We build control cabinets for machine tools and conveyors. Each cabinet needs a single-phase isolating transformer on its mounting plate, to feed contactor coils, relays and lamps from the plant supply.

1. Supply: 380, 400 or 415 V, 50/60 Hz, chosen at the terminals.
2. Outputs, isolated from the supply and from each other: 220 V with a 110 V tap, 100 VA; and 24 V with a 12 V tap, 50 VA. Each tap gives half its winding's rating. Voltages must be within 5% of nominal with both outputs fully loaded.
3. Continuous duty in 40 °C still air, with no fan. Windings stay under 120 °C (class B). Heat into the cabinet is 25 W at most.
4. Supply to output windings: 4 kV test and at least 10 mm creepage. Between terminals, and from terminals to earth: 5.5 mm clearance and 6.3 mm creepage.
5. It fits our drilled plates: four M5 screws, heads 9.5 mm across, on 84 x 74 mm, driven straight from the front. The plate hangs vertically; cabinets see 5 g in transit.
6. Envelope 110 mm wide, 105 mm deep (along the 74 mm pitch) and 115 mm off the plate. Mass 3.2 kg at most.
7. Terminals take 0.75 to 4 mm² wire stripped 10 mm, tightened to 0.5 N m with a screwdriver from the front, and are finger-safe to IP20.
8. Protective earth: an M4 ring lug, reached from the same side as the terminals. Under 0.1 Ω to the core and the mounting metalwork.
9. We fit the fuses outside the transformer. Tell us their ratings.
10. Volume: 20,000 a year.

The maker is a transformer winding shop. A coil must be finished in one set-up on the winding machine, and each unit gets one pass through the varnish tank.

**Design reasoning**

**1. What the brief fixes**

Full load is 150 VA. With about 18 W of loss, the supply gives 168 W: 0.42 A at 400 V and 0.44 A at 380 V. The outputs carry 100/220 = 0.455 A, taken as 0.46 A, and 50/24 = 2.1 A. In transit, 2.8 kg at 5 g is 137 N. Acting 44 mm off the plate across the 74 mm pitch, it pulls about 41 N on each of two screws.

**2. Core size: the window decides**

I take a shell-type EI 96 core: 96 x 80 mm, with a 32 mm tongue and 16 x 48 mm windows. The coil reaches 30.25 mm from the centre and its former's flanges 31.75 mm; the outer leg starts at 32 mm.

EI 84 is the next size down. At the same turns and flux its shorter window needs 13, 10 and 3 layers of wire instead of 11, 8 and 2. With insulation and former that is 16.6 mm of build in a 14 mm window, so it loses.

**3. Stack and flux: the mass limit decides**

The 46 mm stack gives 32 x 46 x 0.96 = 1,413 mm² of steel. At 0.437 V a turn and 50 Hz, flux density is 0.437/(4.44 x 50 x 0.001413) = 1.39 T. A cooler 1.1 T would need a 58 mm stack and 0.54 kg more steel: about 3.3 kg, over the limit.

The sheet is 0.5 mm M400-50A. Packets of four go in from alternate ends, so each butt joint is bridged by its neighbours.

**4. Windings**

| Winding | Turns | Wire | Layers | Current density |
|---|---|---|---|---|
| Supply | 950, taps at 870 and 916 | 0.40 mm | 11 | 3.5 A/mm² at 380 V |
| 220 V | 536, tap at 268 | 0.41 mm | 8 | 3.5 A/mm² |
| 24 V | 60, tap at 30 | 0.90 mm | 2 | 3.3 A/mm² |

- The outputs stand at 234 V and 26.2 V unloaded, to cover the sag. Warm and fully loaded, I estimate 218 V and 24.3 V.
- Layer counts are chosen so that leads end at the top edge, by the terminals. The 24 V winding is two 30-turn wires laid side by side and joined at the 12 V terminal, so its tap ends there too. The 400 V tap and the supply winding's end fall in its last layer, so they are taped up over it. That adds 0.7 mm at the front.

**5. Ten millimetres between supply and outputs**

The supply winding lies innermost. Over it go six laps of 0.1 mm polyester and aramid laminate, flange to flange. Tape margins hold the wire back from the flanges: 2.8 mm on the supply winding and 6.6 mm on the outputs. With the barrier's edge the path is 2.8 + 0.6 + 6.6 = 10.0 mm.

Equal margins of 4.7 mm would leave room for 79 supply turns a layer. Twelve layers then hold 948, two short. Thirteen are two more than I need now; even with one layer saved in the 220 V winding, the coil is 0.45 mm thicker. The uneven split is better.

**6. Terminals above the coil, on two sides**

A terminal pole is 20 mm deep. Outboard of the 76 mm coil flanges, front and back, poles would make 116 mm against 105. I put them on moulded ledges above the flanges, which gives 91.6 mm depth and 102.5 mm height.

All ten in one row would be 76 mm long, so its ends would stand over the plate screws' heads, and supply and output leads would lie side by side. So four supply poles go in front and six output poles behind, each served by leads from its own side.

**7. One pole, used ten times**

- A single 7.5 mm pole builds both blocks, so one housing tool does the work of two. Each pole's open side is closed by the next one, the last by an end plate.
- An M3 screw stands on a brass bar and lifts a steel cage 4.2 mm, squeezing the wire against the bar. At 0.5 N m the force is about 0.5/(0.2 x 0.003) = 830 N, closed through metal and not through plastic.
- The cage's 3.6 mm floor rises with it and leaves at most 0.6 mm of the throat open below. A 0.75 mm² wire is about 1 mm across, so it can't slip beneath.
- The wire mouth is 5 mm wide and the screwdriver's well 4.2 mm across. The cage sits 3.8 mm behind the face.

**8. Feet, bolts and earth**

- Two 1.5 mm steel angles are clamped by the lower core bolts. A 41 N pull, 13 mm from the upright, on a strip 20 mm wide gives 71 MPa. DC01 yields at 140 MPa or more. A 1 mm sheet would reach 160 MPa.
- Panel screw heads begin 32.25 mm from the centre. With one plain washer under its head, an upper bolt's end would stand at 32.3 mm in front and touch them by 0.05 mm. Two more under each upper head draw the end back to 30.7 mm. The unit then reaches 32.1 mm behind, at the upper heads, and 30.8 mm in front, at the lower bolts' ends.
- A 2 mm zinc-plated strap behind the left leg carries an M4 stud over the core's top. Toothed washers under it bite the core and the rear foot. A third, under the lower left bolt's nut, bites the painted front foot.
- Insulating bushes under the two right bolt heads keep the bolts from closing a shorted turn. They are as thick as strap and toothed washer together, so all four bolts are M4 x 60.

**Making it at 20,000 a year**

- Laminations: progressive die. Two facing E sheets leave windows that are exactly two I sheets, so only the bolt holes are scrap.
- Feet: progressive die, then paint. Strap and brass bars: blanked and bent, then zinc or tin.
- Bobbin: PA6-GF30 V0, moulded with two slides for the winding channel and lead windows.
- Housings and end plates: PA6 V0, with pockets open along the pull.
- Cages: pressed and sintered along their window, then tapped, hardened and plated.
- Wire, margins, barriers and wrap: one set-up on the winder.
- Bought: screws, bolts, nuts, washers, stud and bushes.

**Assembly**

1. Wind the supply winding with its margins, the barrier, the two output windings with a barrier between them, and the wrap.
2. Lace in the E and I packets from alternate ends.
3. Fit the rear foot, toothed washers, strap with stud, bushes and bolts, with three plain washers under each upper head and one under each lower. Then fit the front foot, its toothed washer at the lower left, and the nuts.
4. Varnish and bake once, with the earth stud masked. Fit the stud's washers and nut.
5. Load the poles from their open sides, peg them together and weld on the end plates.
6. Hook and solder the leads with each block held off its ledge, then snap it down.
7. Test ratio, earth and withstand.

**Check against the brief**

1. Supply taps: met; 0.437 V a turn on all three. 60 Hz lowers the flux to 1.16 T.
2. Output voltage: estimated within 2% warm and 4% cold; to be tested. Between the outputs, creepage is 6.6 + 0.3 + 6.6 = 13.5 mm.
3. Heat: about 7 W in the steel and 11 W in warm copper, 18 W in the unit itself. On a bare steel plate the earth loop adds about 1 W: 19 W in all, under 25. Over 0.033 m² at 10 W/m²K the surface rises about 58 K, to near 98 °C. The windings are hotter inside, so their 120 °C is to be tested.
4. Winding creepage: 10.0 mm as drawn, with nothing to spare, so a narrow tape misses it. Before release, 2.8 and 6.6 mm must be made the tapes' least widths, and the wire's fit worked out again. The 4 kV test is still to be done. Terminals to earth: met, with the brass bars 9.5 mm from the core. Between terminals, screw heads have 2.7 + 3.3 + 2.7 = 8.7 mm. The wire mouths miss: wires stripped 10 mm are bare almost to the face, and even solid 4 mm² ones have only 7.5 - 2.3 = 5.2 mm between them. The housing needs ribs between the mouths, which aren't in the model yet. The seams between poles are unsealed; I estimate 8 mm through them, to be measured. Bare solder lugs have a little under 6 mm of clearance round the dividing wall, so solder and wire tails must not spread; to be measured.
5. Mounting: the slots match 84 x 74 mm. Straight drive: met with the unit set 0.65 mm forward in its slots, where it clears the screw heads by 0.8 mm front and rear. Centred, it leaves only 0.15 mm at the rear, which the stack's tolerance can use up. The 5 g load is to be tested.
6. Size: met, 96 x 91.6 x 102.5 mm. Mass: met by calculation, 2.8 kg.
7. Wire range: met; the throat is 3.3 x 3.5 mm, and flexible 4 mm² wire about 2.9 mm across. IP20 is to be tested with the standard finger, also from below at the lugs.
8. Earth: reached from above. The 0.1 Ω is to be tested. The front foot is the weak point: it is painted and bonded only through the lower left bolt. The toothed washer under that bolt's nut cuts through the paint; with a plain one the foot might have no earth. The better contact can also let more current round the loop described at the end, so the loss there must be measured.
9. Fuses: T1 A at the input, T0.5 A and T2.5 A at the outputs. Nothing inside clears a short. Switching on with T1 A is to be tested.
10. Volume: the processes above suit it, but 20,000 a year isn't shown; winding, lacing and soldering times must be worked out.

One more trade-off: on a bare steel plate the feet and the lower left bolt close a small loop, which I estimate costs 1 W. This stays open: if it measures much higher, the front foot must be bonded under the core instead, and that bolt bushed.

design.py (build123d, millimetres) builds the pieces and their assembly, and ends with product, the parts list, where each made piece names the folder of its shop programs. Its other words: bodies: what moves as one, the first standing still; joins: how the copies of a body hold; joints: a tree, each at 0 in the pose drawn; stops: copies that meet at the end of a range; couples: gears, screws, belts and cables; order: each copy with the way it comes from, and how far; show: about six seconds of the product at work; stands: false if it is held, hung or bolted down; mounted: what a wall, door or bench holds; part_of: the larger machine; in_place: wound, tied or threaded where it sits; yearly: how many are made in a year; spec: the ratings, loads, sizes and flows of such a product; tools: tool points with their payload; harnesses: wires and cables with their ends, holds and runs, cut to length.

FILE: design.py
"""Single-phase control isolation transformer, 150 VA: 0-380-400-415 V to 0-110-220 V (100 VA) and 0-12-24 V (50 VA)."""
from math import radians, tan

from build123d import *


DRAFT = 0.6
SLOPE = tan(radians(DRAFT))

# Core: EI 96 laminations, IEC 60740
CORE_W, STACK, CORE_Z = 96, 46, 43
LEG = CORE_W / 6
CORE_H, TONGUE, WINDOW_H = 5 * LEG, 2 * LEG, 3 * LEG
SHEET = 0.5
PACKET = 4 * SHEET  # sheets that go in together from one end
PACKETS = round(STACK / PACKET)
BOLT_X, BOLT_Z, CORE_HOLE = 40, 32, 5.5

# Bobbin for EI 96; ledge heights count from its top flange
BOBBIN_L, BORE_PLAY, TUBE_WALL, TUBE_R = 47.5, 0.5, 1.4, 1.5
LEAD_IN = 0.8  # at the mouths of the bore
BORE_W, BORE_D = TONGUE + BORE_PLAY, STACK + BORE_PLAY
TUBE_W, TUBE_D = BORE_W + 2 * TUBE_WALL, BORE_D + 2 * TUBE_WALL
FLANGE_W, FLANGE_D, FLANGE_T, FLANGE_R = 63.5, 76, 1.6, 5.5
LEAD_SLOT_W, LEAD_SLOT_PITCH, LEAD_SLOTS = 4.4, 7.8, 6
GUSSET_H, GUSSET_L, GUSSET_PITCH, GUSSETS = 4, 13, 10.6, 6
LEDGE_W, LEDGE_Y, LEDGE_H, NECK_W, NECK_H, BACK_H = 62, 30, 20, 54, 3, 22
WALL_Y, PLATE_H, PLATE_T, RIB, RIB_PROUD, CELLS = 25, 10, 1.3, 1.2, 0.2, 8
BOBBIN_Z = CORE_Z - (WINDOW_H - BOBBIN_L) / 2

PRIMARY, CONTROL, LOW = (0, 5.3), (5.9, 9.9), (10.2, 12.3)  # 11, 8 and 2 layers of wire
TAP_ROOM = 0.7  # at the front, where two taped leads cross the primary's last layer
WRAP_T, BOW = 0.3, 1.1  # the turns lie tight at the corners and bow out between them
COIL_H = BOBBIN_L - 2 * FLANGE_T
PRIMARY_MARGIN, MARGIN = 2.8, 6.6  # with the barrier they give 10 of creepage

# Each lead's net, pole, place beside the pole's middle and in the coil's build, mm2, length and amps
LEADS = {"Primary": [("P0", 1, 0, 1, 0.13, 30, 0.44), ("P380", 2, 0, 4.7, 0.25, 29, 0.44),
                     ("P400", 3, 0, 5.1, 0.25, 29, 0.42), ("P415", 4, 0, 5.1, 0.13, 29, 0.4)],
         "Control": [("C0", 5, 0, 6.7, 0.13, 32, 0.46), ("C110", 6, 0, 7.9, 0.25, 32, 0.46), ("C220", 7, 0, 9, 0.13, 32, 0.46)],
         "Low voltage": [("S0", 8, 0, 11.25, 0.64, 32, 2.1), ("S12a", 9, -1, 11.25, 0.64, 32, 2.1),
                         ("S12b", 9, 1, 11.25, 0.64, 32, 2.1), ("S24", 10, -0.4, 11.1, 0.64, 32, 2.1)]}
SLEEVES = {0.13: 1.2, 0.25: 1.4, 0.64: 1.8}  # room for a sleeved lead, by its mm2

# Foot
FOOT_T, FOOT_R, FOOT_H, FOOT_L, FOOT_CORNER = 1.5, 1.5, 24, 22, 1
NOTCH_W, NOTCH_Z, NOTCH_CHAMFER, BOLT_HOLE = 66, 14, 3.5, 5.2
SLOT_X, SLOT_Y, SLOT_W, SLOT_L = 42, 14, 5.8, 10
TAPPED_X, TAPPED_Y = 24, 12  # two M4 holes

# Earth strap behind the core's left leg, with the earth stud over the core's top
STRAP_W, STRAP_T, STRAP_R, STRAP_END = 12, 2, 2, 7
JOGGLE_Z, JOGGLE_ANGLE = 32, 10
EARTH_Y, EARTH_Z, EARTH_D = 14, CORE_Z + CORE_H / 2 + 0.5, 4

# Terminal pole: origin on the screw's axis under the current bar, wire entry toward -y
PITCH, WALL, END_T, INPUTS, OUTPUTS = 7.5, 1, 1.2, 4, 6
POCKET_W = PITCH - WALL
FACE_Y, TOWER_Y, HUMP_Y, BACK_Y, HEEL_Y = -6.3, 3.6, 7.1, 8.5, 12.7
TOP_Z, HUMP_Z, BAY_Z, SEAT_Z, BASE_Z, SKIRT_Z = 14, 5.5, 0, -2, -15.2, -17.9
SKIRT_Y, BASE_Y, BOSS_Y = -2.8, 1.6, 4.6
FIN = [(HEEL_Y, 0.3), (6, 8.1), (4, 9.2), (4, TOP_Z)]
BEAD_AT, BEAD_R = (-5.8, 11.3), 1.5
PEGS, PEG_GRIP, PEG_LEAD = [((-5.6, 11.3), 1.4), ((6.4, -12.1), 2)], 0.1, 0.2
KEY_AT, KEY, KEY_DEPTH = (3.1, 5.5), (1, 3.6), 0.5
GROOVE_AT, GROOVE, GROOVE_DEPTH = (-2.3, 6.1), (1, 12.4), 0.2
BARB, BARB_L, ARM_W, ARM_PLAY = 0.5, 3, 5.7, 0.15
DRIVER_HOLE, POCKET_R, PLAY = 4.2, 0.25, 0.3
BAR_T, BAR_R, BAR_W, BAR_PLAY, TIP_Y = 1, 1, 3, 0.1, -3.4
LEG_Y, LEG_W, SHOULDER_Y, SHOULDER_Z, KNEE_Z = 5, 5.8, 3, -5.5, -7.2
LUG_W, LUG_L, LUG_ANGLE, EYE, EYE_AT = 3.6, 9, 45, (2.6, 1.4), 6.6
CAGE_W, CAGE_L, CAGE_R, CAGE_ROOF = 6.3, 5, 0.8, 3
CAGE_FLOOR = 3.6
WIRE_W, WIRE_H, WIRE_R, WIRE_END, OPENING = 3.3, 3.5, 0.15, 3.9, 4.2  # wire to 4 mm2, stripped 10, IEC 60947-7-1
WINDOW = OPENING + BAR_T + 2 * BAR_PLAY
CAGE_H = CAGE_FLOOR + WINDOW + CAGE_ROOF
FLOOR_Z = -OPENING - CAGE_FLOOR
MOUTH, MOUTH_Z = (5, 9.6), -0.7
FUNNEL_L = 2  # short and steep to a low throat, so that it stops the IEC 61032 finger
SCREW_D, SCREW_P, SCREW_L, HEAD_D, HEAD_H, DRIVE_W, DRIVE_H = 3, 0.5, 8, 5.5, 2, 0.8, 0.9  # ISO 1207 M3x8
HEAD_Z = BAR_T + SCREW_L
ROOF_Z = HEAD_Z + HEAD_H + PLAY
LUG = Pos(0, LEG_Y, KNEE_Z) * Rot(90 - LUG_ANGLE, 0, 0)  # the solder lug's upper face; it runs toward -y
OPEN_SIDE = Plane.YZ.offset(-POCKET_W / 2)
POLE_Y = LEDGE_Y + BACK_Y
POLE_Z = BOBBIN_Z + BOBBIN_L / 2 + LEDGE_H - SEAT_Z

# M4 fasteners
BOLT_D, WASHER_T, SPRING_T, TOOTHED_T = 4, 0.8, 0.9, 1
BOLT_L = 60  # one stock length for all four, three pitches through the lower nuts
EARTH_L, BUSH_D, BUSH_BORE, BUSH_L = 10, 4.9, 4.1, 4
BUSH_T = TOOTHED_T + STRAP_T

UP = (Align.CENTER, Align.MIN)
DOWN = (Align.CENTER, Align.MAX)


def row(count, pitch):
    return [(k - (count - 1) / 2) * pitch for k in range(count)]


def drafted(sketch, plane, depth, angle=DRAFT):
    """The sketch extruded from the plane, narrowing by the mould's draft."""
    prisms = []
    for face in sketch.faces():
        with BuildPart(mode=Mode.PRIVATE) as prism:
            extrude(plane * face, depth, dir=plane.z_dir)
            draft(prism.faces().filter_by(plane, reverse=True), plane, angle if depth > 0 else -angle)
        prisms += prism.solids()
    return Part(prisms)


def bent_strip(line, radius, thickness, side=Side.LEFT):
    """The section of a strip that lies along one side of a line with rounded corners."""
    with BuildSketch(mode=Mode.PRIVATE) as section:
        with BuildLine():
            FilletPolyline(*line, radius=radius)
            offset(amount=thickness, side=side)
        make_face()
    return section.sketch


def make_e_laminations():
    with BuildPart() as part:
        with BuildSketch():
            with Locations((0, -WINDOW_H / 2)):
                Rectangle(CORE_W, CORE_H - LEG, align=UP)
            with GridLocations(TONGUE + LEG, 0, 2, 1):
                Rectangle(LEG, WINDOW_H, mode=Mode.SUBTRACT)
            with Locations((-BOLT_X, BOLT_Z), (BOLT_X, BOLT_Z)):
                Circle(CORE_HOLE / 2, mode=Mode.SUBTRACT)
        extrude(amount=PACKET / 2, both=True)
    return part.part


def make_i_laminations():
    with BuildPart() as part:
        Box(CORE_W, LEG, PACKET)
        with GridLocations(2 * BOLT_X, 0, 2, 1):
            Hole(CORE_HOLE / 2)
    return part.part


def bobbin_bore():
    """The room for the EI 96 tongue, widening to both ends, and for the yoke between the ledges."""
    with BuildSketch() as waist:
        Rectangle(BORE_W, BORE_D)
    with BuildPart() as bore:
        add(drafted(waist.sketch, Plane.XY, BOBBIN_L, -DRAFT))
        with BuildSketch(Plane.XZ), Locations((0, -BOBBIN_L / 2)):
            Trapezoid(BORE_W + 2 * LEAD_IN, LEAD_IN, 45, align=UP)
        extrude(amount=BORE_D / 2, both=True)
        mirror(about=Plane.XY)
        with BuildSketch(Plane.YZ), Locations((0, BOBBIN_L / 2)):
            Trapezoid(BORE_D + 2 * BOBBIN_L * SLOPE, BOBBIN_L / 2, 90 + DRAFT, align=UP)
        extrude(amount=FLANGE_W / 2, both=True)
    return bore.part


def ledge_cells():
    """A cell behind the ledge's plate for each pole's snap arm."""
    with BuildSketch() as cells:
        with Locations((0, -WALL_Y)), GridLocations(PITCH, 0, CELLS, 1):
            Rectangle(POCKET_W + PLAY, LEDGE_Y - PLATE_T - WALL_Y, align=DOWN)
    return drafted(cells.sketch, Plane.XY.offset(BOBBIN_L / 2 + LEDGE_H), -PLATE_H - PLAY)


def make_bobbin():
    end, thinning = BOBBIN_L / 2, FLANGE_D / 2 * SLOPE
    with BuildSketch() as tube:
        Rectangle(TUBE_W, BOBBIN_L - FLANGE_T)
    with BuildSketch() as ledge:
        with Locations((0, end - FLANGE_T / 2)):
            Rectangle(NECK_W, LEDGE_H, align=UP)
        with Locations((0, end + NECK_H)):
            Rectangle(LEDGE_W, BACK_H - NECK_H, align=UP)
    with BuildSketch() as windows:
        with Locations((0, end)):
            Rectangle(NECK_W - 2 * RIB, LEDGE_H - PLATE_H, align=UP)
        with Locations((0, end + NECK_H + RIB)):
            Rectangle(CELLS * PITCH - RIB, LEDGE_H - PLATE_H - NECK_H - RIB, align=UP)
        with GridLocations(PITCH, 0, CELLS - 1, 1):
            Rectangle(RIB, end + LEDGE_H, align=UP, mode=Mode.SUBTRACT)
    with BuildSketch() as lead_slots:
        with Locations((0, end)), GridLocations(LEAD_SLOT_PITCH, 0, LEAD_SLOTS, 1):
            Rectangle(LEAD_SLOT_W, 2 * FLANGE_T)
    with BuildPart() as part:
        # front half of the tube and flanges
        add(drafted(tube.sketch, Plane.XZ, TUBE_D / 2))
        fillet(part.faces().sort_by(Axis.Y)[0].edges().filter_by(Axis.Z), TUBE_R)
        with BuildSketch(Plane.YZ):
            Polygon((0, COIL_H / 2), (0, end), (-FLANGE_D / 2, end), (-FLANGE_D / 2, COIL_H / 2 + thinning), align=None)
            mirror(about=Plane.XZ)
        extrude(amount=FLANGE_W / 2, both=True)
        fillet(part.edges().filter_by(Axis.Z).group_by(Axis.Y)[0], FLANGE_R)
        # terminal ledge, stepped down from its back wall
        add(drafted(ledge.sketch, Plane.XZ.offset(BORE_D / 2), LEDGE_Y - BORE_D / 2))
        with Locations((0, -WALL_Y, end + LEDGE_H)):
            Box(LEDGE_W, LEDGE_Y, BACK_H, align=(*DOWN, Align.MIN), mode=Mode.SUBTRACT)
        add(drafted(windows.sketch, Plane.XZ.offset(LEDGE_Y), WALL_Y - LEDGE_Y), mode=Mode.SUBTRACT)
        add(ledge_cells(), mode=Mode.SUBTRACT)
        with Locations((0, -LEDGE_Y, end + LEDGE_H - PLATE_H / 2)), GridLocations(PITCH, 0, CELLS, 1):
            Box(PITCH - RIB - PLAY, 2 * RIB_PROUD, PLATE_H + RIB, mode=Mode.SUBTRACT)
        add(drafted(lead_slots.sketch, Plane.XZ.offset(WALL_Y), FLANGE_D / 2, -DRAFT), mode=Mode.SUBTRACT)
        # ribs under the bottom flange
        with BuildSketch(*[Plane.YZ.offset(x) for x in row(GUSSETS, GUSSET_PITCH)]):
            with Locations((-BORE_D / 2, -end)):
                Polygon((0, 0), (-GUSSET_L, 0), (-RIB, -GUSSET_H), (0, -GUSSET_H), align=None)
        extrude(amount=RIB / 2, both=True)
        flanks = part.faces().filter_by(Axis.X).filter_by_position(Axis.Z, -end - GUSSET_H, -end)
        draft(flanks, Plane((0, 0, -end), z_dir=(0, 0, -1)), DRAFT)
        mirror(about=Plane.XZ)
        add(bobbin_bore(), mode=Mode.SUBTRACT)
    return part.part


def lead_out(n, aside, build):
    """Where pole n's lead leaves the coil, seen from above."""
    at = (POLES[n - 1] * Pos(aside, POLE_Y - TUBE_D / 2 - build)).position
    return at.X, at.Y


def coil_layer(inside, outside, height, leads=()):
    with BuildPart() as part:
        with BuildSketch():
            for build, mode in ((outside, Mode.ADD), (inside, Mode.SUBTRACT)):
                bulge = TAP_ROOM if build else 0
                with Locations((0, -bulge / 2)):
                    RectangleRounded(TUBE_W + 2 * build, TUBE_D + 2 * build + bulge, TUBE_R + BOW * build, mode=mode)
            for _, n, aside, build, mm2, *_ in leads:  # each sleeve is wound in between two laps of tape
                with Locations(lead_out(n, aside, build)):
                    Circle(SLEEVES[mm2] / 2, mode=Mode.SUBTRACT)
        extrude(amount=height / 2, both=True)
    return part.part


def make_primary_winding():
    return coil_layer(*PRIMARY, COIL_H - 2 * PRIMARY_MARGIN)


def make_primary_margin():
    return coil_layer(*PRIMARY, PRIMARY_MARGIN)


def make_primary_top_margin():
    return coil_layer(*PRIMARY, PRIMARY_MARGIN, LEADS["Primary"])


def make_barrier():
    return coil_layer(PRIMARY[1], CONTROL[0], COIL_H)


def make_control_winding():
    return coil_layer(*CONTROL, COIL_H - 2 * MARGIN)


def make_control_margin():
    return coil_layer(*CONTROL, MARGIN)


def make_control_top_margin():
    return coil_layer(*CONTROL, MARGIN, LEADS["Control"])


def make_outer_barrier():
    return coil_layer(CONTROL[1], LOW[0], COIL_H)


def make_low_voltage_winding():
    return coil_layer(*LOW, COIL_H - 2 * MARGIN)


def make_low_voltage_margin():
    return coil_layer(*LOW, MARGIN)


def make_low_voltage_top_margin():
    return coil_layer(*LOW, MARGIN, LEADS["Low voltage"])


def make_outer_wrap():
    return coil_layer(LOW[1], LOW[1] + WRAP_T, COIL_H)


def make_foot():
    with BuildPart() as part:
        with BuildSketch(Plane.YZ) as angle:
            Polygon((0, 0), (0, FOOT_H), (-FOOT_T, FOOT_H), (-FOOT_T, FOOT_T), (-FOOT_L, FOOT_T), (-FOOT_L, 0), align=None)
            fillet(angle.vertices().sort_by_distance((-FOOT_T, FOOT_T))[0], FOOT_R)
            fillet(angle.vertices().sort_by_distance((0, 0))[0], FOOT_R + FOOT_T)
        extrude(amount=CORE_W / 2, both=True)
        # notch for the bobbin, core bolt holes
        with BuildSketch(Plane.XZ) as cuts:
            with Locations((0, NOTCH_Z)):
                Rectangle(NOTCH_W, FOOT_H, align=UP)
            chamfer(cuts.vertices().group_by(Axis.Y)[0], NOTCH_CHAMFER)
            fillet(cuts.vertices(), FOOT_CORNER)
            with Locations((0, CORE_Z - BOLT_Z)), GridLocations(2 * BOLT_X, 0, 2, 1):
                Circle(BOLT_HOLE / 2)
        extrude(amount=FOOT_T, mode=Mode.SUBTRACT)
        fillet(part.edges().filter_by(Axis.Y).group_by(Axis.Z)[-1], FOOT_CORNER)
        fillet(part.edges().filter_by(Axis.Z).group_by(Axis.Y)[0], FOOT_CORNER)
        # mounting slots
        with BuildSketch():
            with Locations((-SLOT_X, -SLOT_Y), (SLOT_X, -SLOT_Y)):
                SlotOverall(SLOT_L, SLOT_W, rotation=90)
        extrude(amount=FOOT_T, mode=Mode.SUBTRACT)
        with Locations((-TAPPED_X, -TAPPED_Y, FOOT_T), (TAPPED_X, -TAPPED_Y, FOOT_T)):
            Hole(BOLT_D / 2)
    return part.part


def strap_line():
    """The strap's middle: up from the rear foot, in by the foot's thickness, and over the core."""
    y, top = STACK / 2 + TOOTHED_T + STRAP_T / 2, EARTH_Z + STRAP_T / 2
    return [(y + FOOT_T, CORE_Z - BOLT_Z - STRAP_W / 2), (y + FOOT_T, JOGGLE_Z),
            (y, JOGGLE_Z + FOOT_T / tan(radians(JOGGLE_ANGLE))), (y, top), (STRAP_END, top)]


def make_earth_strap():
    with BuildPart() as part:
        with BuildSketch(Plane.YZ):
            for side in (Side.LEFT, Side.RIGHT):
                add(bent_strip(strap_line(), STRAP_R + STRAP_T / 2, STRAP_T / 2, side))
        extrude(amount=STRAP_W / 2, both=True)
        with BuildSketch(Plane.XZ), Locations((0, CORE_Z - BOLT_Z), (0, CORE_Z + BOLT_Z)):
            Circle(BOLT_HOLE / 2)
        extrude(amount=-STACK, mode=Mode.SUBTRACT)
        with Locations((0, EARTH_Y, EARTH_Z)):
            Hole(EARTH_D / 2)
        fillet(part.edges().filter_by(Axis.Y).group_by(Axis.Z)[0], STRAP_R)
        fillet(part.edges().filter_by(Axis.Z).group_by(Axis.Y)[0], STRAP_R)
    return part.part


def pole_outline():
    with BuildSketch() as outline:
        Polygon((FACE_Y, TOP_Z), (FACE_Y, SKIRT_Z), (SKIRT_Y, SKIRT_Z), (BASE_Y, BASE_Z), (BACK_Y, BASE_Z),
                (BACK_Y, SEAT_Z), (HEEL_Y, SEAT_Z), *FIN, align=None)
        fillet(outline.vertices().group_by(Axis.X)[0], WALL / 2)
        with Locations(BEAD_AT):
            Circle(BEAD_R)
    return outline.sketch


def bar_line():
    """The bar's inner face: tongue, shoulder, corner, shoulder, knee and the lug's tip."""
    tip = (LUG * Pos(0, -LUG_L)).position
    return [(TIP_Y, 0), (SHOULDER_Y, 0), (LEG_Y, 0), (LEG_Y, SHOULDER_Z), (LEG_Y, KNEE_Z), (tip.Y, tip.Z)]


def snap_arm():
    """A stout leg that bears on the back of the ledge's plate; its barb catches under the plate."""
    y, barb_z = BACK_Y + PLATE_T + PLATE_H * SLOPE, SEAT_Z - PLATE_H - ARM_PLAY
    with BuildSketch(mode=Mode.PRIVATE) as arm:
        Polygon((y, SEAT_Z + PLAY), (y, barb_z), (y - BARB, barb_z), (y + PLAY, barb_z - BARB_L),
                (HEEL_Y - PLAY, barb_z - BARB_L), (HEEL_Y - BAR_PLAY, SEAT_Z + PLAY), align=None)
    return arm.sketch


def pole_hollows():
    """All that opens to a pole's side."""
    front, half, shelf = FACE_Y + WALL, (CAGE_L + PLAY) / 2, FLOOR_Z - WALL
    tongue, _, corner, _, knee, tip = bar_line()
    with BuildSketch() as slot:  # carries the bar at both ends of its tongue
        add(bent_strip([tongue, corner, knee, tip], BAR_R, BAR_T))
        offset(amount=BAR_PLAY, kind=Kind.INTERSECTION)
    with BuildSketch() as pockets:
        # bay beside the fin
        Polygon((TOWER_Y, TOP_Z + WALL), (TOWER_Y, HUMP_Z), (HUMP_Y, HUMP_Z), (HUMP_Y, BAY_Z),
                (HEEL_Y + WALL, BAY_Z), (HEEL_Y + WALL, TOP_Z + WALL), align=None)
        # cage pocket, and room for the wire's end behind it
        with Locations((0, FLOOR_Z)):
            Rectangle(2 * half, HEAD_Z - FLOOR_Z, align=UP)
        with Locations((0, -OPENING)):
            Rectangle(WIRE_END, WIRE_H, align=Align.MIN)
        # cored front wall and hump
        with Locations((front, HUMP_Z), (front, shelf - WALL)):
            Rectangle(-half - WALL - front, HEAD_Z - PLAY - HUMP_Z, align=Align.MIN)
        with Locations((HUMP_Y - WALL, HUMP_Z - WALL)):
            Rectangle(HUMP_Y - WALL - TOWER_Y, HUMP_Z - BAR_T - 2 * WALL, align=Align.MAX)
        # chamber round the solder lug, open below
        Polygon((front, shelf), (front, SKIRT_Z + WALL), (SKIRT_Y - PLAY, SKIRT_Z + WALL), (SKIRT_Y - PLAY, SKIRT_Z - WALL),
                (BOSS_Y, SKIRT_Z - WALL), (BOSS_Y, shelf), align=None)
        fillet(pockets.vertices(), POCKET_R)
        add(slot.sketch)
    with BuildPart() as hollows:
        add(drafted(pockets.sketch, OPEN_SIDE, POCKET_W))
        # seat that keeps the screw's head captive
        with BuildSketch(Plane.XY.offset(ROOF_Z)):
            Circle((HEAD_D + PLAY) / 2)
            Rectangle(POCKET_W / 2, HEAD_D + PLAY, align=(Align.MAX, Align.CENTER))
        extrude(amount=-HEAD_H - 2 * PLAY)
    return hollows.part


def wire_funnel():
    throat, wire_z = (WIRE_W, WIRE_H), WIRE_H / 2 - OPENING
    with BuildPart() as funnel:
        for y, z, size in ((FACE_Y, MOUTH_Z, MOUTH), (FACE_Y + FUNNEL_L, wire_z, throat), (-CAGE_L / 2, wire_z, throat)):
            with BuildSketch(Plane.XZ.offset(-y)), Locations((0, z)):
                Rectangle(*size)
        loft(ruled=True)
    return funnel.part


def make_terminal_housing():
    shut_side = OPEN_SIDE.offset(PITCH)
    with BuildPart() as part:
        add(drafted(pole_outline(), OPEN_SIDE, PITCH))
        add(drafted(snap_arm(), Plane.YZ.offset(-ARM_W / 2), ARM_W))
        add(pole_hollows(), mode=Mode.SUBTRACT)
        add(wire_funnel(), mode=Mode.SUBTRACT)
        with Locations((0, 0, TOP_Z)):  # the screwdriver's well gives 8 of creepage to the next pole
            Hole(DRIVER_HOLE / 2, TOP_Z - HEAD_Z)
        # sockets, and the pegs and key that go into the next pole
        for at, d in PEGS:
            with Locations(OPEN_SIDE * Pos(at)):
                Cylinder((d + PEG_GRIP) / 2, 2 * END_T)
            chamfer(part.edges(Select.LAST).sort_by(Axis.X)[0], PEG_LEAD)
            with Locations(shut_side * Pos(at)):
                Hole(d / 2, 2.5 * d)
        with Locations(OPEN_SIDE * Pos(KEY_AT)):
            Box(KEY[0] - PLAY, KEY[1] - PLAY, 2 * KEY_DEPTH - PLAY)
        with Locations(shut_side * Pos(KEY_AT)):
            Box(*KEY, 2 * KEY_DEPTH, mode=Mode.SUBTRACT)
        with Locations(shut_side * Pos(GROOVE_AT)):
            Box(*GROOVE, 2 * GROOVE_DEPTH, mode=Mode.SUBTRACT)
    return part.part


def make_end_plate():
    with BuildPart() as part:
        with BuildSketch(Plane.YZ):
            add(pole_outline())
            for at, d in PEGS:
                with Locations(at):
                    Circle(d / 2, mode=Mode.SUBTRACT)
        extrude(amount=-END_T)
        with Locations(Plane.YZ * Pos(KEY_AT)):
            Box(*KEY, 2 * KEY_DEPTH, mode=Mode.SUBTRACT)
        with Locations(Plane.YZ.offset(-END_T) * Pos(GROOVE_AT)):
            Box(*GROOVE, 2 * GROOVE_DEPTH, mode=Mode.SUBTRACT)
    return part.part


def make_clamp_cage():
    """A closed frame, tapped through its roof."""
    with BuildPart() as part:
        with BuildSketch(Plane.XZ):
            RectangleRounded(CAGE_W, CAGE_H, CAGE_R, align=UP)
            with Locations((0, CAGE_FLOOR)):
                RectangleRounded(WIRE_W, WINDOW, WIRE_R, align=UP, mode=Mode.SUBTRACT)
        extrude(amount=CAGE_L / 2, both=True)
        with Locations((0, 0, CAGE_H)):
            Hole(SCREW_D / 2, CAGE_ROOF + BAR_T)
    return part.part


def make_current_bar():
    line = bar_line()
    with BuildPart() as part:
        # tongue through the cage, leg as wide as the pocket, and solder lug
        for stretch, width in (([line[0], *line[2:4]], BAR_W), (line[1:4], LEG_W), (line[3:], LUG_W)):
            with BuildSketch(Plane.YZ):
                add(bent_strip(stretch, BAR_R, BAR_T))
            extrude(amount=width / 2, both=True)
        # eye that the winding's lead is hooked through
        with BuildSketch(Plane(LUG)), Locations((0, -EYE_AT)):
            SlotOverall(*EYE, rotation=90)
        extrude(amount=-BAR_T, mode=Mode.SUBTRACT)
    return part.part


def make_terminal_screw():
    with BuildPart() as part:
        Cylinder(HEAD_D / 2, HEAD_H, align=(Align.CENTER, *UP))
        Cylinder(SCREW_D / 2, SCREW_L, align=(Align.CENTER, *DOWN))
        with Locations((0, 0, HEAD_H)):
            Box(DRIVE_W, HEAD_D, 2 * DRIVE_H, mode=Mode.SUBTRACT)
    return part.part


def hexagon(height):
    """Chamfered, 7 across flats."""
    with BuildPart() as part:
        Cylinder(4.1, height, align=(Align.CENTER, *UP))
        chamfer(part.edges().filter_by(GeomType.CIRCLE), 0.55)
        with BuildSketch():
            RegularPolygon(3.5, 6, major_radius=False)
        extrude(amount=height, mode=Mode.INTERSECT)
    return part.part


def make_core_bolt():
    """ISO 4017 M4."""
    with BuildPart() as part:
        add(hexagon(2.8))
        Cylinder(BOLT_D / 2, BOLT_L, align=(Align.CENTER, *DOWN))
    return part.part


def make_bolt_bush():
    """Keeps a core bolt from closing a shorted turn."""
    with BuildPart() as part:
        Cylinder(4.5, BUSH_T, align=(Align.CENTER, *UP))
        Cylinder(BUSH_D / 2, BUSH_L, align=(Align.CENTER, *DOWN))
        Hole(BUSH_BORE / 2)
    return part.part


def make_earth_stud():
    """Self-clinching, M4, flush with the strap's underside."""
    with BuildPart() as part:
        Cylinder(EARTH_D / 2, EARTH_L, align=(Align.CENTER, *UP))
    return part.part


def make_nut():
    """ISO 4032 M4."""
    with BuildPart() as part:
        add(hexagon(3.2))
        Hole(BOLT_D / 2)
    return part.part


def make_washer():
    """ISO 7089 M4."""
    with BuildPart() as part:
        Cylinder(4.5, WASHER_T, align=(Align.CENTER, *UP))
        Hole(2.15)
    return part.part


def make_lock_washer():
    """DIN 127 M4, pressed flat."""
    with BuildPart() as part:
        Cylinder(3.8, SPRING_T, align=(Align.CENTER, *UP))
        Hole(2.1)
        Box(0.5, 4, SPRING_T, align=(*UP, Align.MIN), mode=Mode.SUBTRACT)
    return part.part


def make_toothed_washer():
    """DIN 6798 A M4, pressed down; its teeth cut through paint and the coating of the core's sheet."""
    with BuildPart() as part:
        Cylinder(4, TOOTHED_T, align=(Align.CENTER, *UP))
        Hole(2.15)
    return part.part


# Places
SIDES = [Rot(0, 0, 0), Rot(0, 0, 180)]  # input side, output side
COIL = Pos(0, 0, BOBBIN_Z)
PRIMARY_MARGINS = [COIL * Pos(0, 0, z) for z in row(2, COIL_H - PRIMARY_MARGIN)]
MARGINS = [COIL * Pos(0, 0, z) for z in row(2, COIL_H - MARGIN)]
LAYERS = [Location((0, y, CORE_Z), (-90 if k % 2 else 90, 0, 0)) for k, y in enumerate(row(PACKETS, PACKET))]
POLES = [side * Pos(x, -POLE_Y, POLE_Z) for side, count in zip(SIDES, (INPUTS, OUTPUTS)) for x in row(count, PITCH)]
BLOCKS = {"input block": range(1, INPUTS + 1), "output block": range(INPUTS + 1, len(POLES) + 1)}
ON_WASHER, ON_SPRING = Pos(0, 0, WASHER_T), Pos(0, 0, SPRING_T)
BOLTS = [(x, STACK / 2 + foot, CORE_Z + z) for z, foot in ((BOLT_Z, 0), (-BOLT_Z, FOOT_T)) for x in (BOLT_X, -BOLT_X)]
REAR_SEATS = [Location(at, (-90, 0, 0)) for at in BOLTS]
BUSH_SEATS, STRAP_SEATS = REAR_SEATS[::2], REAR_SEATS[1::2]  # the strap's bare lower bolt bonds the front foot
HEAD_BASES = [seat * Pos(0, 0, BUSH_T) for seat in REAR_SEATS]
PACKING = [seat * Pos(0, 0, z) for z in (0, WASHER_T) for seat in HEAD_BASES[:2]]  # keeps the upper bolts' ends off the panel screws
HEAD_SEATS = [seat * ON_WASHER for seat in PACKING[2:]] + HEAD_BASES[2:]
EARTH = Pos(-BOLT_X, EARTH_Y, EARTH_Z + STRAP_T)  # the fitter's ring lug goes between two washers here
SPRING_SEATS = HEAD_SEATS + [EARTH * ON_WASHER]
*NUT_SEATS, FOOT_BOND = [Location((x, -y, z), (90, 0, 0)) for x, y, z in BOLTS]  # a toothed washer bites the front foot at the last

if __name__ == "__main__":
    e_pack, i_pack, foot = make_e_laminations(), make_i_laminations(), make_foot()
    housing, plate = make_terminal_housing(), make_end_plate()
    cage, bar, screw = make_clamp_cage(), make_current_bar(), make_terminal_screw()
    bolt, bush, nut, washer, lock = make_core_bolt(), make_bolt_bush(), make_nut(), make_washer(), make_lock_washer()
    assembly = Compound(children=[
        *[side * Pos(0, -STACK / 2, 0) * foot for side in SIDES],  # Foot
        *[at * e_pack for at in LAYERS],  # E laminations
        *[at * Pos(0, -BOLT_Z, 0) * i_pack for at in LAYERS],  # I laminations
        COIL * make_bobbin(),  # Bobbin-1
        COIL * make_primary_winding(),  # Primary winding-1
        PRIMARY_MARGINS[0] * make_primary_margin(),  # Primary margin-1
        PRIMARY_MARGINS[1] * make_primary_top_margin(),  # Primary top margin-1
        COIL * make_barrier(),  # Barrier-1
        COIL * make_control_winding(),  # Control winding-1
        MARGINS[0] * make_control_margin(),  # Control margin-1
        MARGINS[1] * make_control_top_margin(),  # Control top margin-1
        COIL * make_outer_barrier(),  # Outer barrier-1
        COIL * make_low_voltage_winding(),  # Low voltage winding-1
        MARGINS[0] * make_low_voltage_margin(),  # Low voltage margin-1
        MARGINS[1] * make_low_voltage_top_margin(),  # Low voltage top margin-1
        COIL * make_outer_wrap(),  # Outer wrap-1
        *[at * housing for at in POLES],  # Terminal housing
        *[at * Pos(-POCKET_W / 2, 0, 0) * plate for at in (POLES[0], POLES[INPUTS])],  # End plate
        *[at * Pos(0, 0, FLOOR_Z) * cage for at in POLES],  # Clamp cage
        *[at * bar for at in POLES],  # Current bar
        *[at * Pos(0, 0, HEAD_Z) * screw for at in POLES],  # Terminal screw
        *[at * bush for at in BUSH_SEATS],  # Bolt bush
        *[at * make_toothed_washer() for at in STRAP_SEATS + [FOOT_BOND]],  # Toothed washer
        Pos(-BOLT_X, 0, 0) * make_earth_strap(),  # Earth strap-1
        EARTH * Pos(0, 0, -STRAP_T) * make_earth_stud(),  # Earth stud-1
        *[at * ON_WASHER * ON_SPRING * bolt for at in HEAD_SEATS],  # Core bolt
        *[at * washer for at in SPRING_SEATS + [EARTH] + NUT_SEATS + PACKING],  # Washer
        *[at * ON_WASHER * lock for at in SPRING_SEATS],  # Lock washer
        *[at * ON_WASHER * nut for at in NUT_SEATS + [FOOT_BOND * Pos(0, 0, TOOTHED_T - WASHER_T), SPRING_SEATS[-1] * ON_SPRING]],  # Nut
    ])

EVERY_POLE = range(1, len(POLES) + 1)
ODD, EVEN = range(1, PACKETS + 1, 2), range(2, PACKETS + 1, 2)
WOUND_ON = {"Primary": "Bobbin", "Control": "Barrier", "Low voltage": "Outer barrier"}
VARNISHED = ["I laminations", "Bobbin", "Primary winding", "Barrier", "Control winding", "Outer barrier", "Low voltage winding", "Outer wrap"]


def copies(piece, numbers):
    return [f"{piece}-{n}" for n in numbers]


def made(name, material, finish):
    return {name: {"folder": name.lower().replace(" ", "_"), "material": material, "finish": finish}}


def put(piece, numbers, way, travel):
    return {"put": copies(piece, numbers), "from": way, "travel": travel}


def lead(winding, net, n, aside, build, mm2, length, amps):
    """The winding's own wire in a PTFE sleeve, hooked through the lug's eye; its slack lies in the ledge's window."""
    pole, inward = POLES[n - 1], 1 if n <= INPUTS else -1
    at, top = lead_out(n, aside, build), BOBBIN_Z + COIL_H / 2
    start = (*at, top - (PRIMARY_MARGIN if n <= INPUTS else MARGIN))
    bight = pole * Pos(aside, HEEL_Y - build / 3, SKIRT_Z - WALL)
    eye = pole * LUG * Pos(aside, -EYE_AT, -BAR_T)
    return {"name": f"Lead {net}", "after": "Nut-5",
            "ends": {"coil": {"on": f"{winding} winding-1", "by": "lead", "at": start, "out": [0, 0, 1]},
                     "lug": {"on": f"Current bar-{n}", "by": "solder", "at": eye.position, "out": [0, inward, -3]}},
            "runs": [["coil", length, (*at, top), bight.position, "lug"]],
            "wires": [[net, "coil.1", "lug.1", f"{mm2} mm2 PTFE 600 V black", amps]]}


def block_steps(name, poles):
    """Poles are loaded from their open side and pegged together; the block is soldered off its ledge, then snapped on."""
    side = 1 if poles[0] == 1 else -1
    steps = []
    for n in reversed(poles):
        clamp = [{"put": [f"Clamp cage-{n}"]}, put("Current bar", [n], [0, side, 0], 8), put("Terminal screw", [n], [0, 0, 1], 8)]
        steps += [put("Terminal housing", [n], [-side, 0, 0], 10), {"group": f"clamp {n}", "steps": clamp},
                  {"put": [f"@clamp {n}"], "from": [-side, 0, 0], "travel": 12}]
    steps.append(put("End plate", [1 if side == 1 else 2], [-side, 0, 0], 10))
    return [{"group": name, "steps": steps}, {"put": [f"@{name}"], "from": [0, 0, 1], "travel": 14}]


product = {
    "name": "Single-phase control isolation transformer, 150 VA",
    "yearly": 20000,
    "pieces": {
        **made("Foot", "steel DC01", "#1e1e20 paint"),
        **made("Earth strap", "steel DC01", "zinc steel"),
        **made("E laminations", "electrical steel M400-50A", "#333336 paint"),
        **made("I laminations", "electrical steel M400-50A", "#333336 paint"),
        **made("Bobbin", "PA6-GF30 V0", "black plastic"),
        **made("Primary winding", "copper winding", "copper"),
        **made("Control winding", "copper winding", "copper"),
        **made("Low voltage winding", "copper winding", "copper"),
        **made("Primary margin", "insulation winding", "#d9d0b0 plastic"),
        **made("Control margin", "insulation winding", "black plastic"),
        **made("Low voltage margin", "insulation winding", "black plastic"),
        **made("Primary top margin", "insulation winding", "#d9d0b0 plastic"),
        **made("Control top margin", "insulation winding", "black plastic"),
        **made("Low voltage top margin", "insulation winding", "black plastic"),
        **made("Barrier", "insulation winding", "#d9d0b0 plastic"),
        **made("Outer barrier", "insulation winding", "#d9d0b0 plastic"),
        **made("Outer wrap", "insulation winding", "black plastic"),
        **made("Terminal housing", "PA6 V0", "#ee6234 plastic"),
        **made("End plate", "PA6 V0", "#ee6234 plastic"),
        **made("Clamp cage", "sintered steel", "zinc steel"),
        **made("Current bar", "brass C260", "tin"),
        "Terminal screw": {"bought": "ISO 1207 M3x8 8.8 slotted cheese head screw", "material": "steel", "finish": "zinc steel", "grams": 0.7,
                           "threads": [{"male": True, "d": SCREW_D, "pitch": SCREW_P, "from": [0, 0, 0], "to": [0, 0, -SCREW_L]}]},
        "Earth stud": {"bought": f"STUD M4x{EARTH_L}"},
        "Bolt bush": {"bought": "insulating shoulder washer M4", "material": "G10 laminate", "finish": "black plastic", "grams": 0.3},
        # zinc-plated, and dark only under the varnish; those on the earth stud stay bright
        "Core bolt": {"bought": f"ISO4017 M4x{BOLT_L}", "finish": "blackened steel"},
        "Nut": {"bought": "ISO4032 M4", "finish": "blackened steel"},
        "Washer": {"bought": "ISO7089 M4", "finish": "blackened steel"},
        "Lock washer": {"bought": "DIN 127 M4 spring lock washer", "material": "spring steel", "finish": "blackened steel", "grams": 0.2},
        "Toothed washer": {"bought": "DIN 6798 A M4 serrated lock washer", "material": "spring steel", "finish": "zinc steel", "grams": 0.1},
    },
    "bodies": {"frame": ["Foot-1"],
               **{f"screw {n}": [f"Terminal screw-{n}"] for n in EVERY_POLE},
               **{f"cage {n}": [f"Clamp cage-{n}"] for n in EVERY_POLE}},
    "joins": [
        *[[f"{a}-1", f"{b}-1", "glue"] for a, b in zip(VARNISHED, VARNISHED[1:])],
        *[[f"{winding} {margin}-1", f"{under}-1", "glue"] for winding, under in WOUND_ON.items() for margin in ("margin", "top margin")],
        ["Earth stud-1", "Earth strap-1", "press"],  # clinched by a flush ribbed head
        *[[f"Terminal housing-{n}", "Bobbin-1", "snap"] for n in EVERY_POLE],
        # the seams between poles are not sealed: creepage is counted through them
        *[[f"Terminal housing-{n}", f"Terminal housing-{n - 1}", "press"] for poles in BLOCKS.values() for n in poles[1:]],
        # ultrasonic stud welds: the two tight pegs are shear joints in the end plate's holes
        *[[f"Terminal housing-{poles[0]}", f"End plate-{k}", "weld"] for k, poles in enumerate(BLOCKS.values(), 1)],
    ],
    "joints": [joint for n, at in enumerate(POLES, 1) for joint in (
        {"name": f"tighten {n}", "type": "hinge", "on": "frame", "moves": f"screw {n}", "axis": [0, 0, -1],
         "at": at.position + (0, 0, HEAD_Z + HEAD_H / 2), "range": [0, 360 * OPENING / SCREW_P]},
        {"name": f"clamp {n}", "type": "slide", "on": "frame", "moves": f"cage {n}", "axis": [0, 0, 1],
         "at": at.position, "range": [0, OPENING]})],
    "couples": [{"follows": f"clamp {n}", "drive": f"tighten {n}", "ratio": SCREW_P / 360,
                 "between": [f"Clamp cage-{n}", f"Terminal screw-{n}"]} for n in EVERY_POLE],
    "stops": [{"joint": f"clamp {n}", "at": at, "between": [f"Clamp cage-{n}", f"{stop}-{n}"]}
              for n in EVERY_POLE for at, stop in ((0, "Terminal housing"), (OPENING, "Current bar"))],
    # the leads are brought out while winding, and soldered after the varnish
    "harnesses": [lead(winding, *entry) for winding, entries in LEADS.items() for entry in entries],
    "order": [
        {"put": ["Bobbin-1"]},
        *[{"put": layer, "in_place": "wound"} for winding, cover in zip(WOUND_ON, ("Barrier", "Outer barrier", "Outer wrap"))
          for layer in ([f"{winding} margin-1", f"{winding} top margin-1"], [f"{winding} winding-1"], [f"{cover}-1"])],
        put("E laminations", ODD, [0, 0, 1], 75), put("E laminations", EVEN, [0, 0, -1], 75),
        put("I laminations", ODD, [0, 0, -1], 20), put("I laminations", EVEN, [0, 0, 1], 25),
        put("Foot", [2], [0, 1, 0], 25), put("Toothed washer", (1, 2), [0, 1, 0], 25),
        {"group": "earth", "steps": [{"put": ["Earth strap-1"]}, put("Earth stud", [1], [0, 0, -1], 12)]},
        {"put": ["@earth"], "from": [0, 1, 0], "travel": 40},
        put("Bolt bush", (1, 2), [0, 1, 0], 25), *[put("Washer", pair, [0, 1, 0], 80) for pair in ((10, 11), (12, 13))],
        *[put(piece, range(1, 5), [0, 1, 0], 80) for piece in ("Washer", "Lock washer", "Core bolt")],
        put("Foot", [1], [0, -1, 0], 25), put("Washer", range(7, 10), [0, -1, 0], 25),
        put("Toothed washer", [3], [0, -1, 0], 25), put("Nut", range(1, 5), [0, -1, 0], 25),
        *[put(piece, [n], [0, 0, 1], 9) for piece, n in (("Washer", 6), ("Washer", 5), ("Lock washer", 5), ("Nut", 5))],
        *[step for name, poles in BLOCKS.items() for step in block_steps(name, poles)],
    ],
    "show": [{"move": {f"tighten {n}": turn for n in EVERY_POLE}, "seconds": 3} for turn in (360 * OPENING / SCREW_P, 0)],
    "stands": False,
    "mounted": copies("Foot", (1, 2)),
    "part_of": "control cabinet",
    "spec": {"volts": 400, "amps": 0.42, "hz": 50, "watts": 150, "watts_lost": 18, "bil_kv": 6, "cooling": "AN",
             "ka": 10,  # only behind the cabinet's fuses: T1 A at the input, T0.5 A and T2.5 A at the outputs
             "ip": 20,  # at the wire entries, screws and solder lugs; the coil is wrapped and its leads are sleeved
             "grams": 2800, "size": [CORE_W, 2 * (POLE_Y - BEAD_AT[0] + BEAD_R), POLE_Z + TOP_Z],
             "mates": [["E laminations-1", "EI core 96"], ["Bobbin-1", "EI bobbin 96"],
                       ["Foot-1", "panel slots 84 x 74"], ["Foot-2", "panel slots 84 x 74"], ["Earth stud-1", "M4"]],
             "loads": [{"joint": "tighten 1", "newton_metres": 0.5}],
             "swap": {"pull": [0, 0, 1], "grip": "E laminations-12", "live": False, "tools": True}},
}
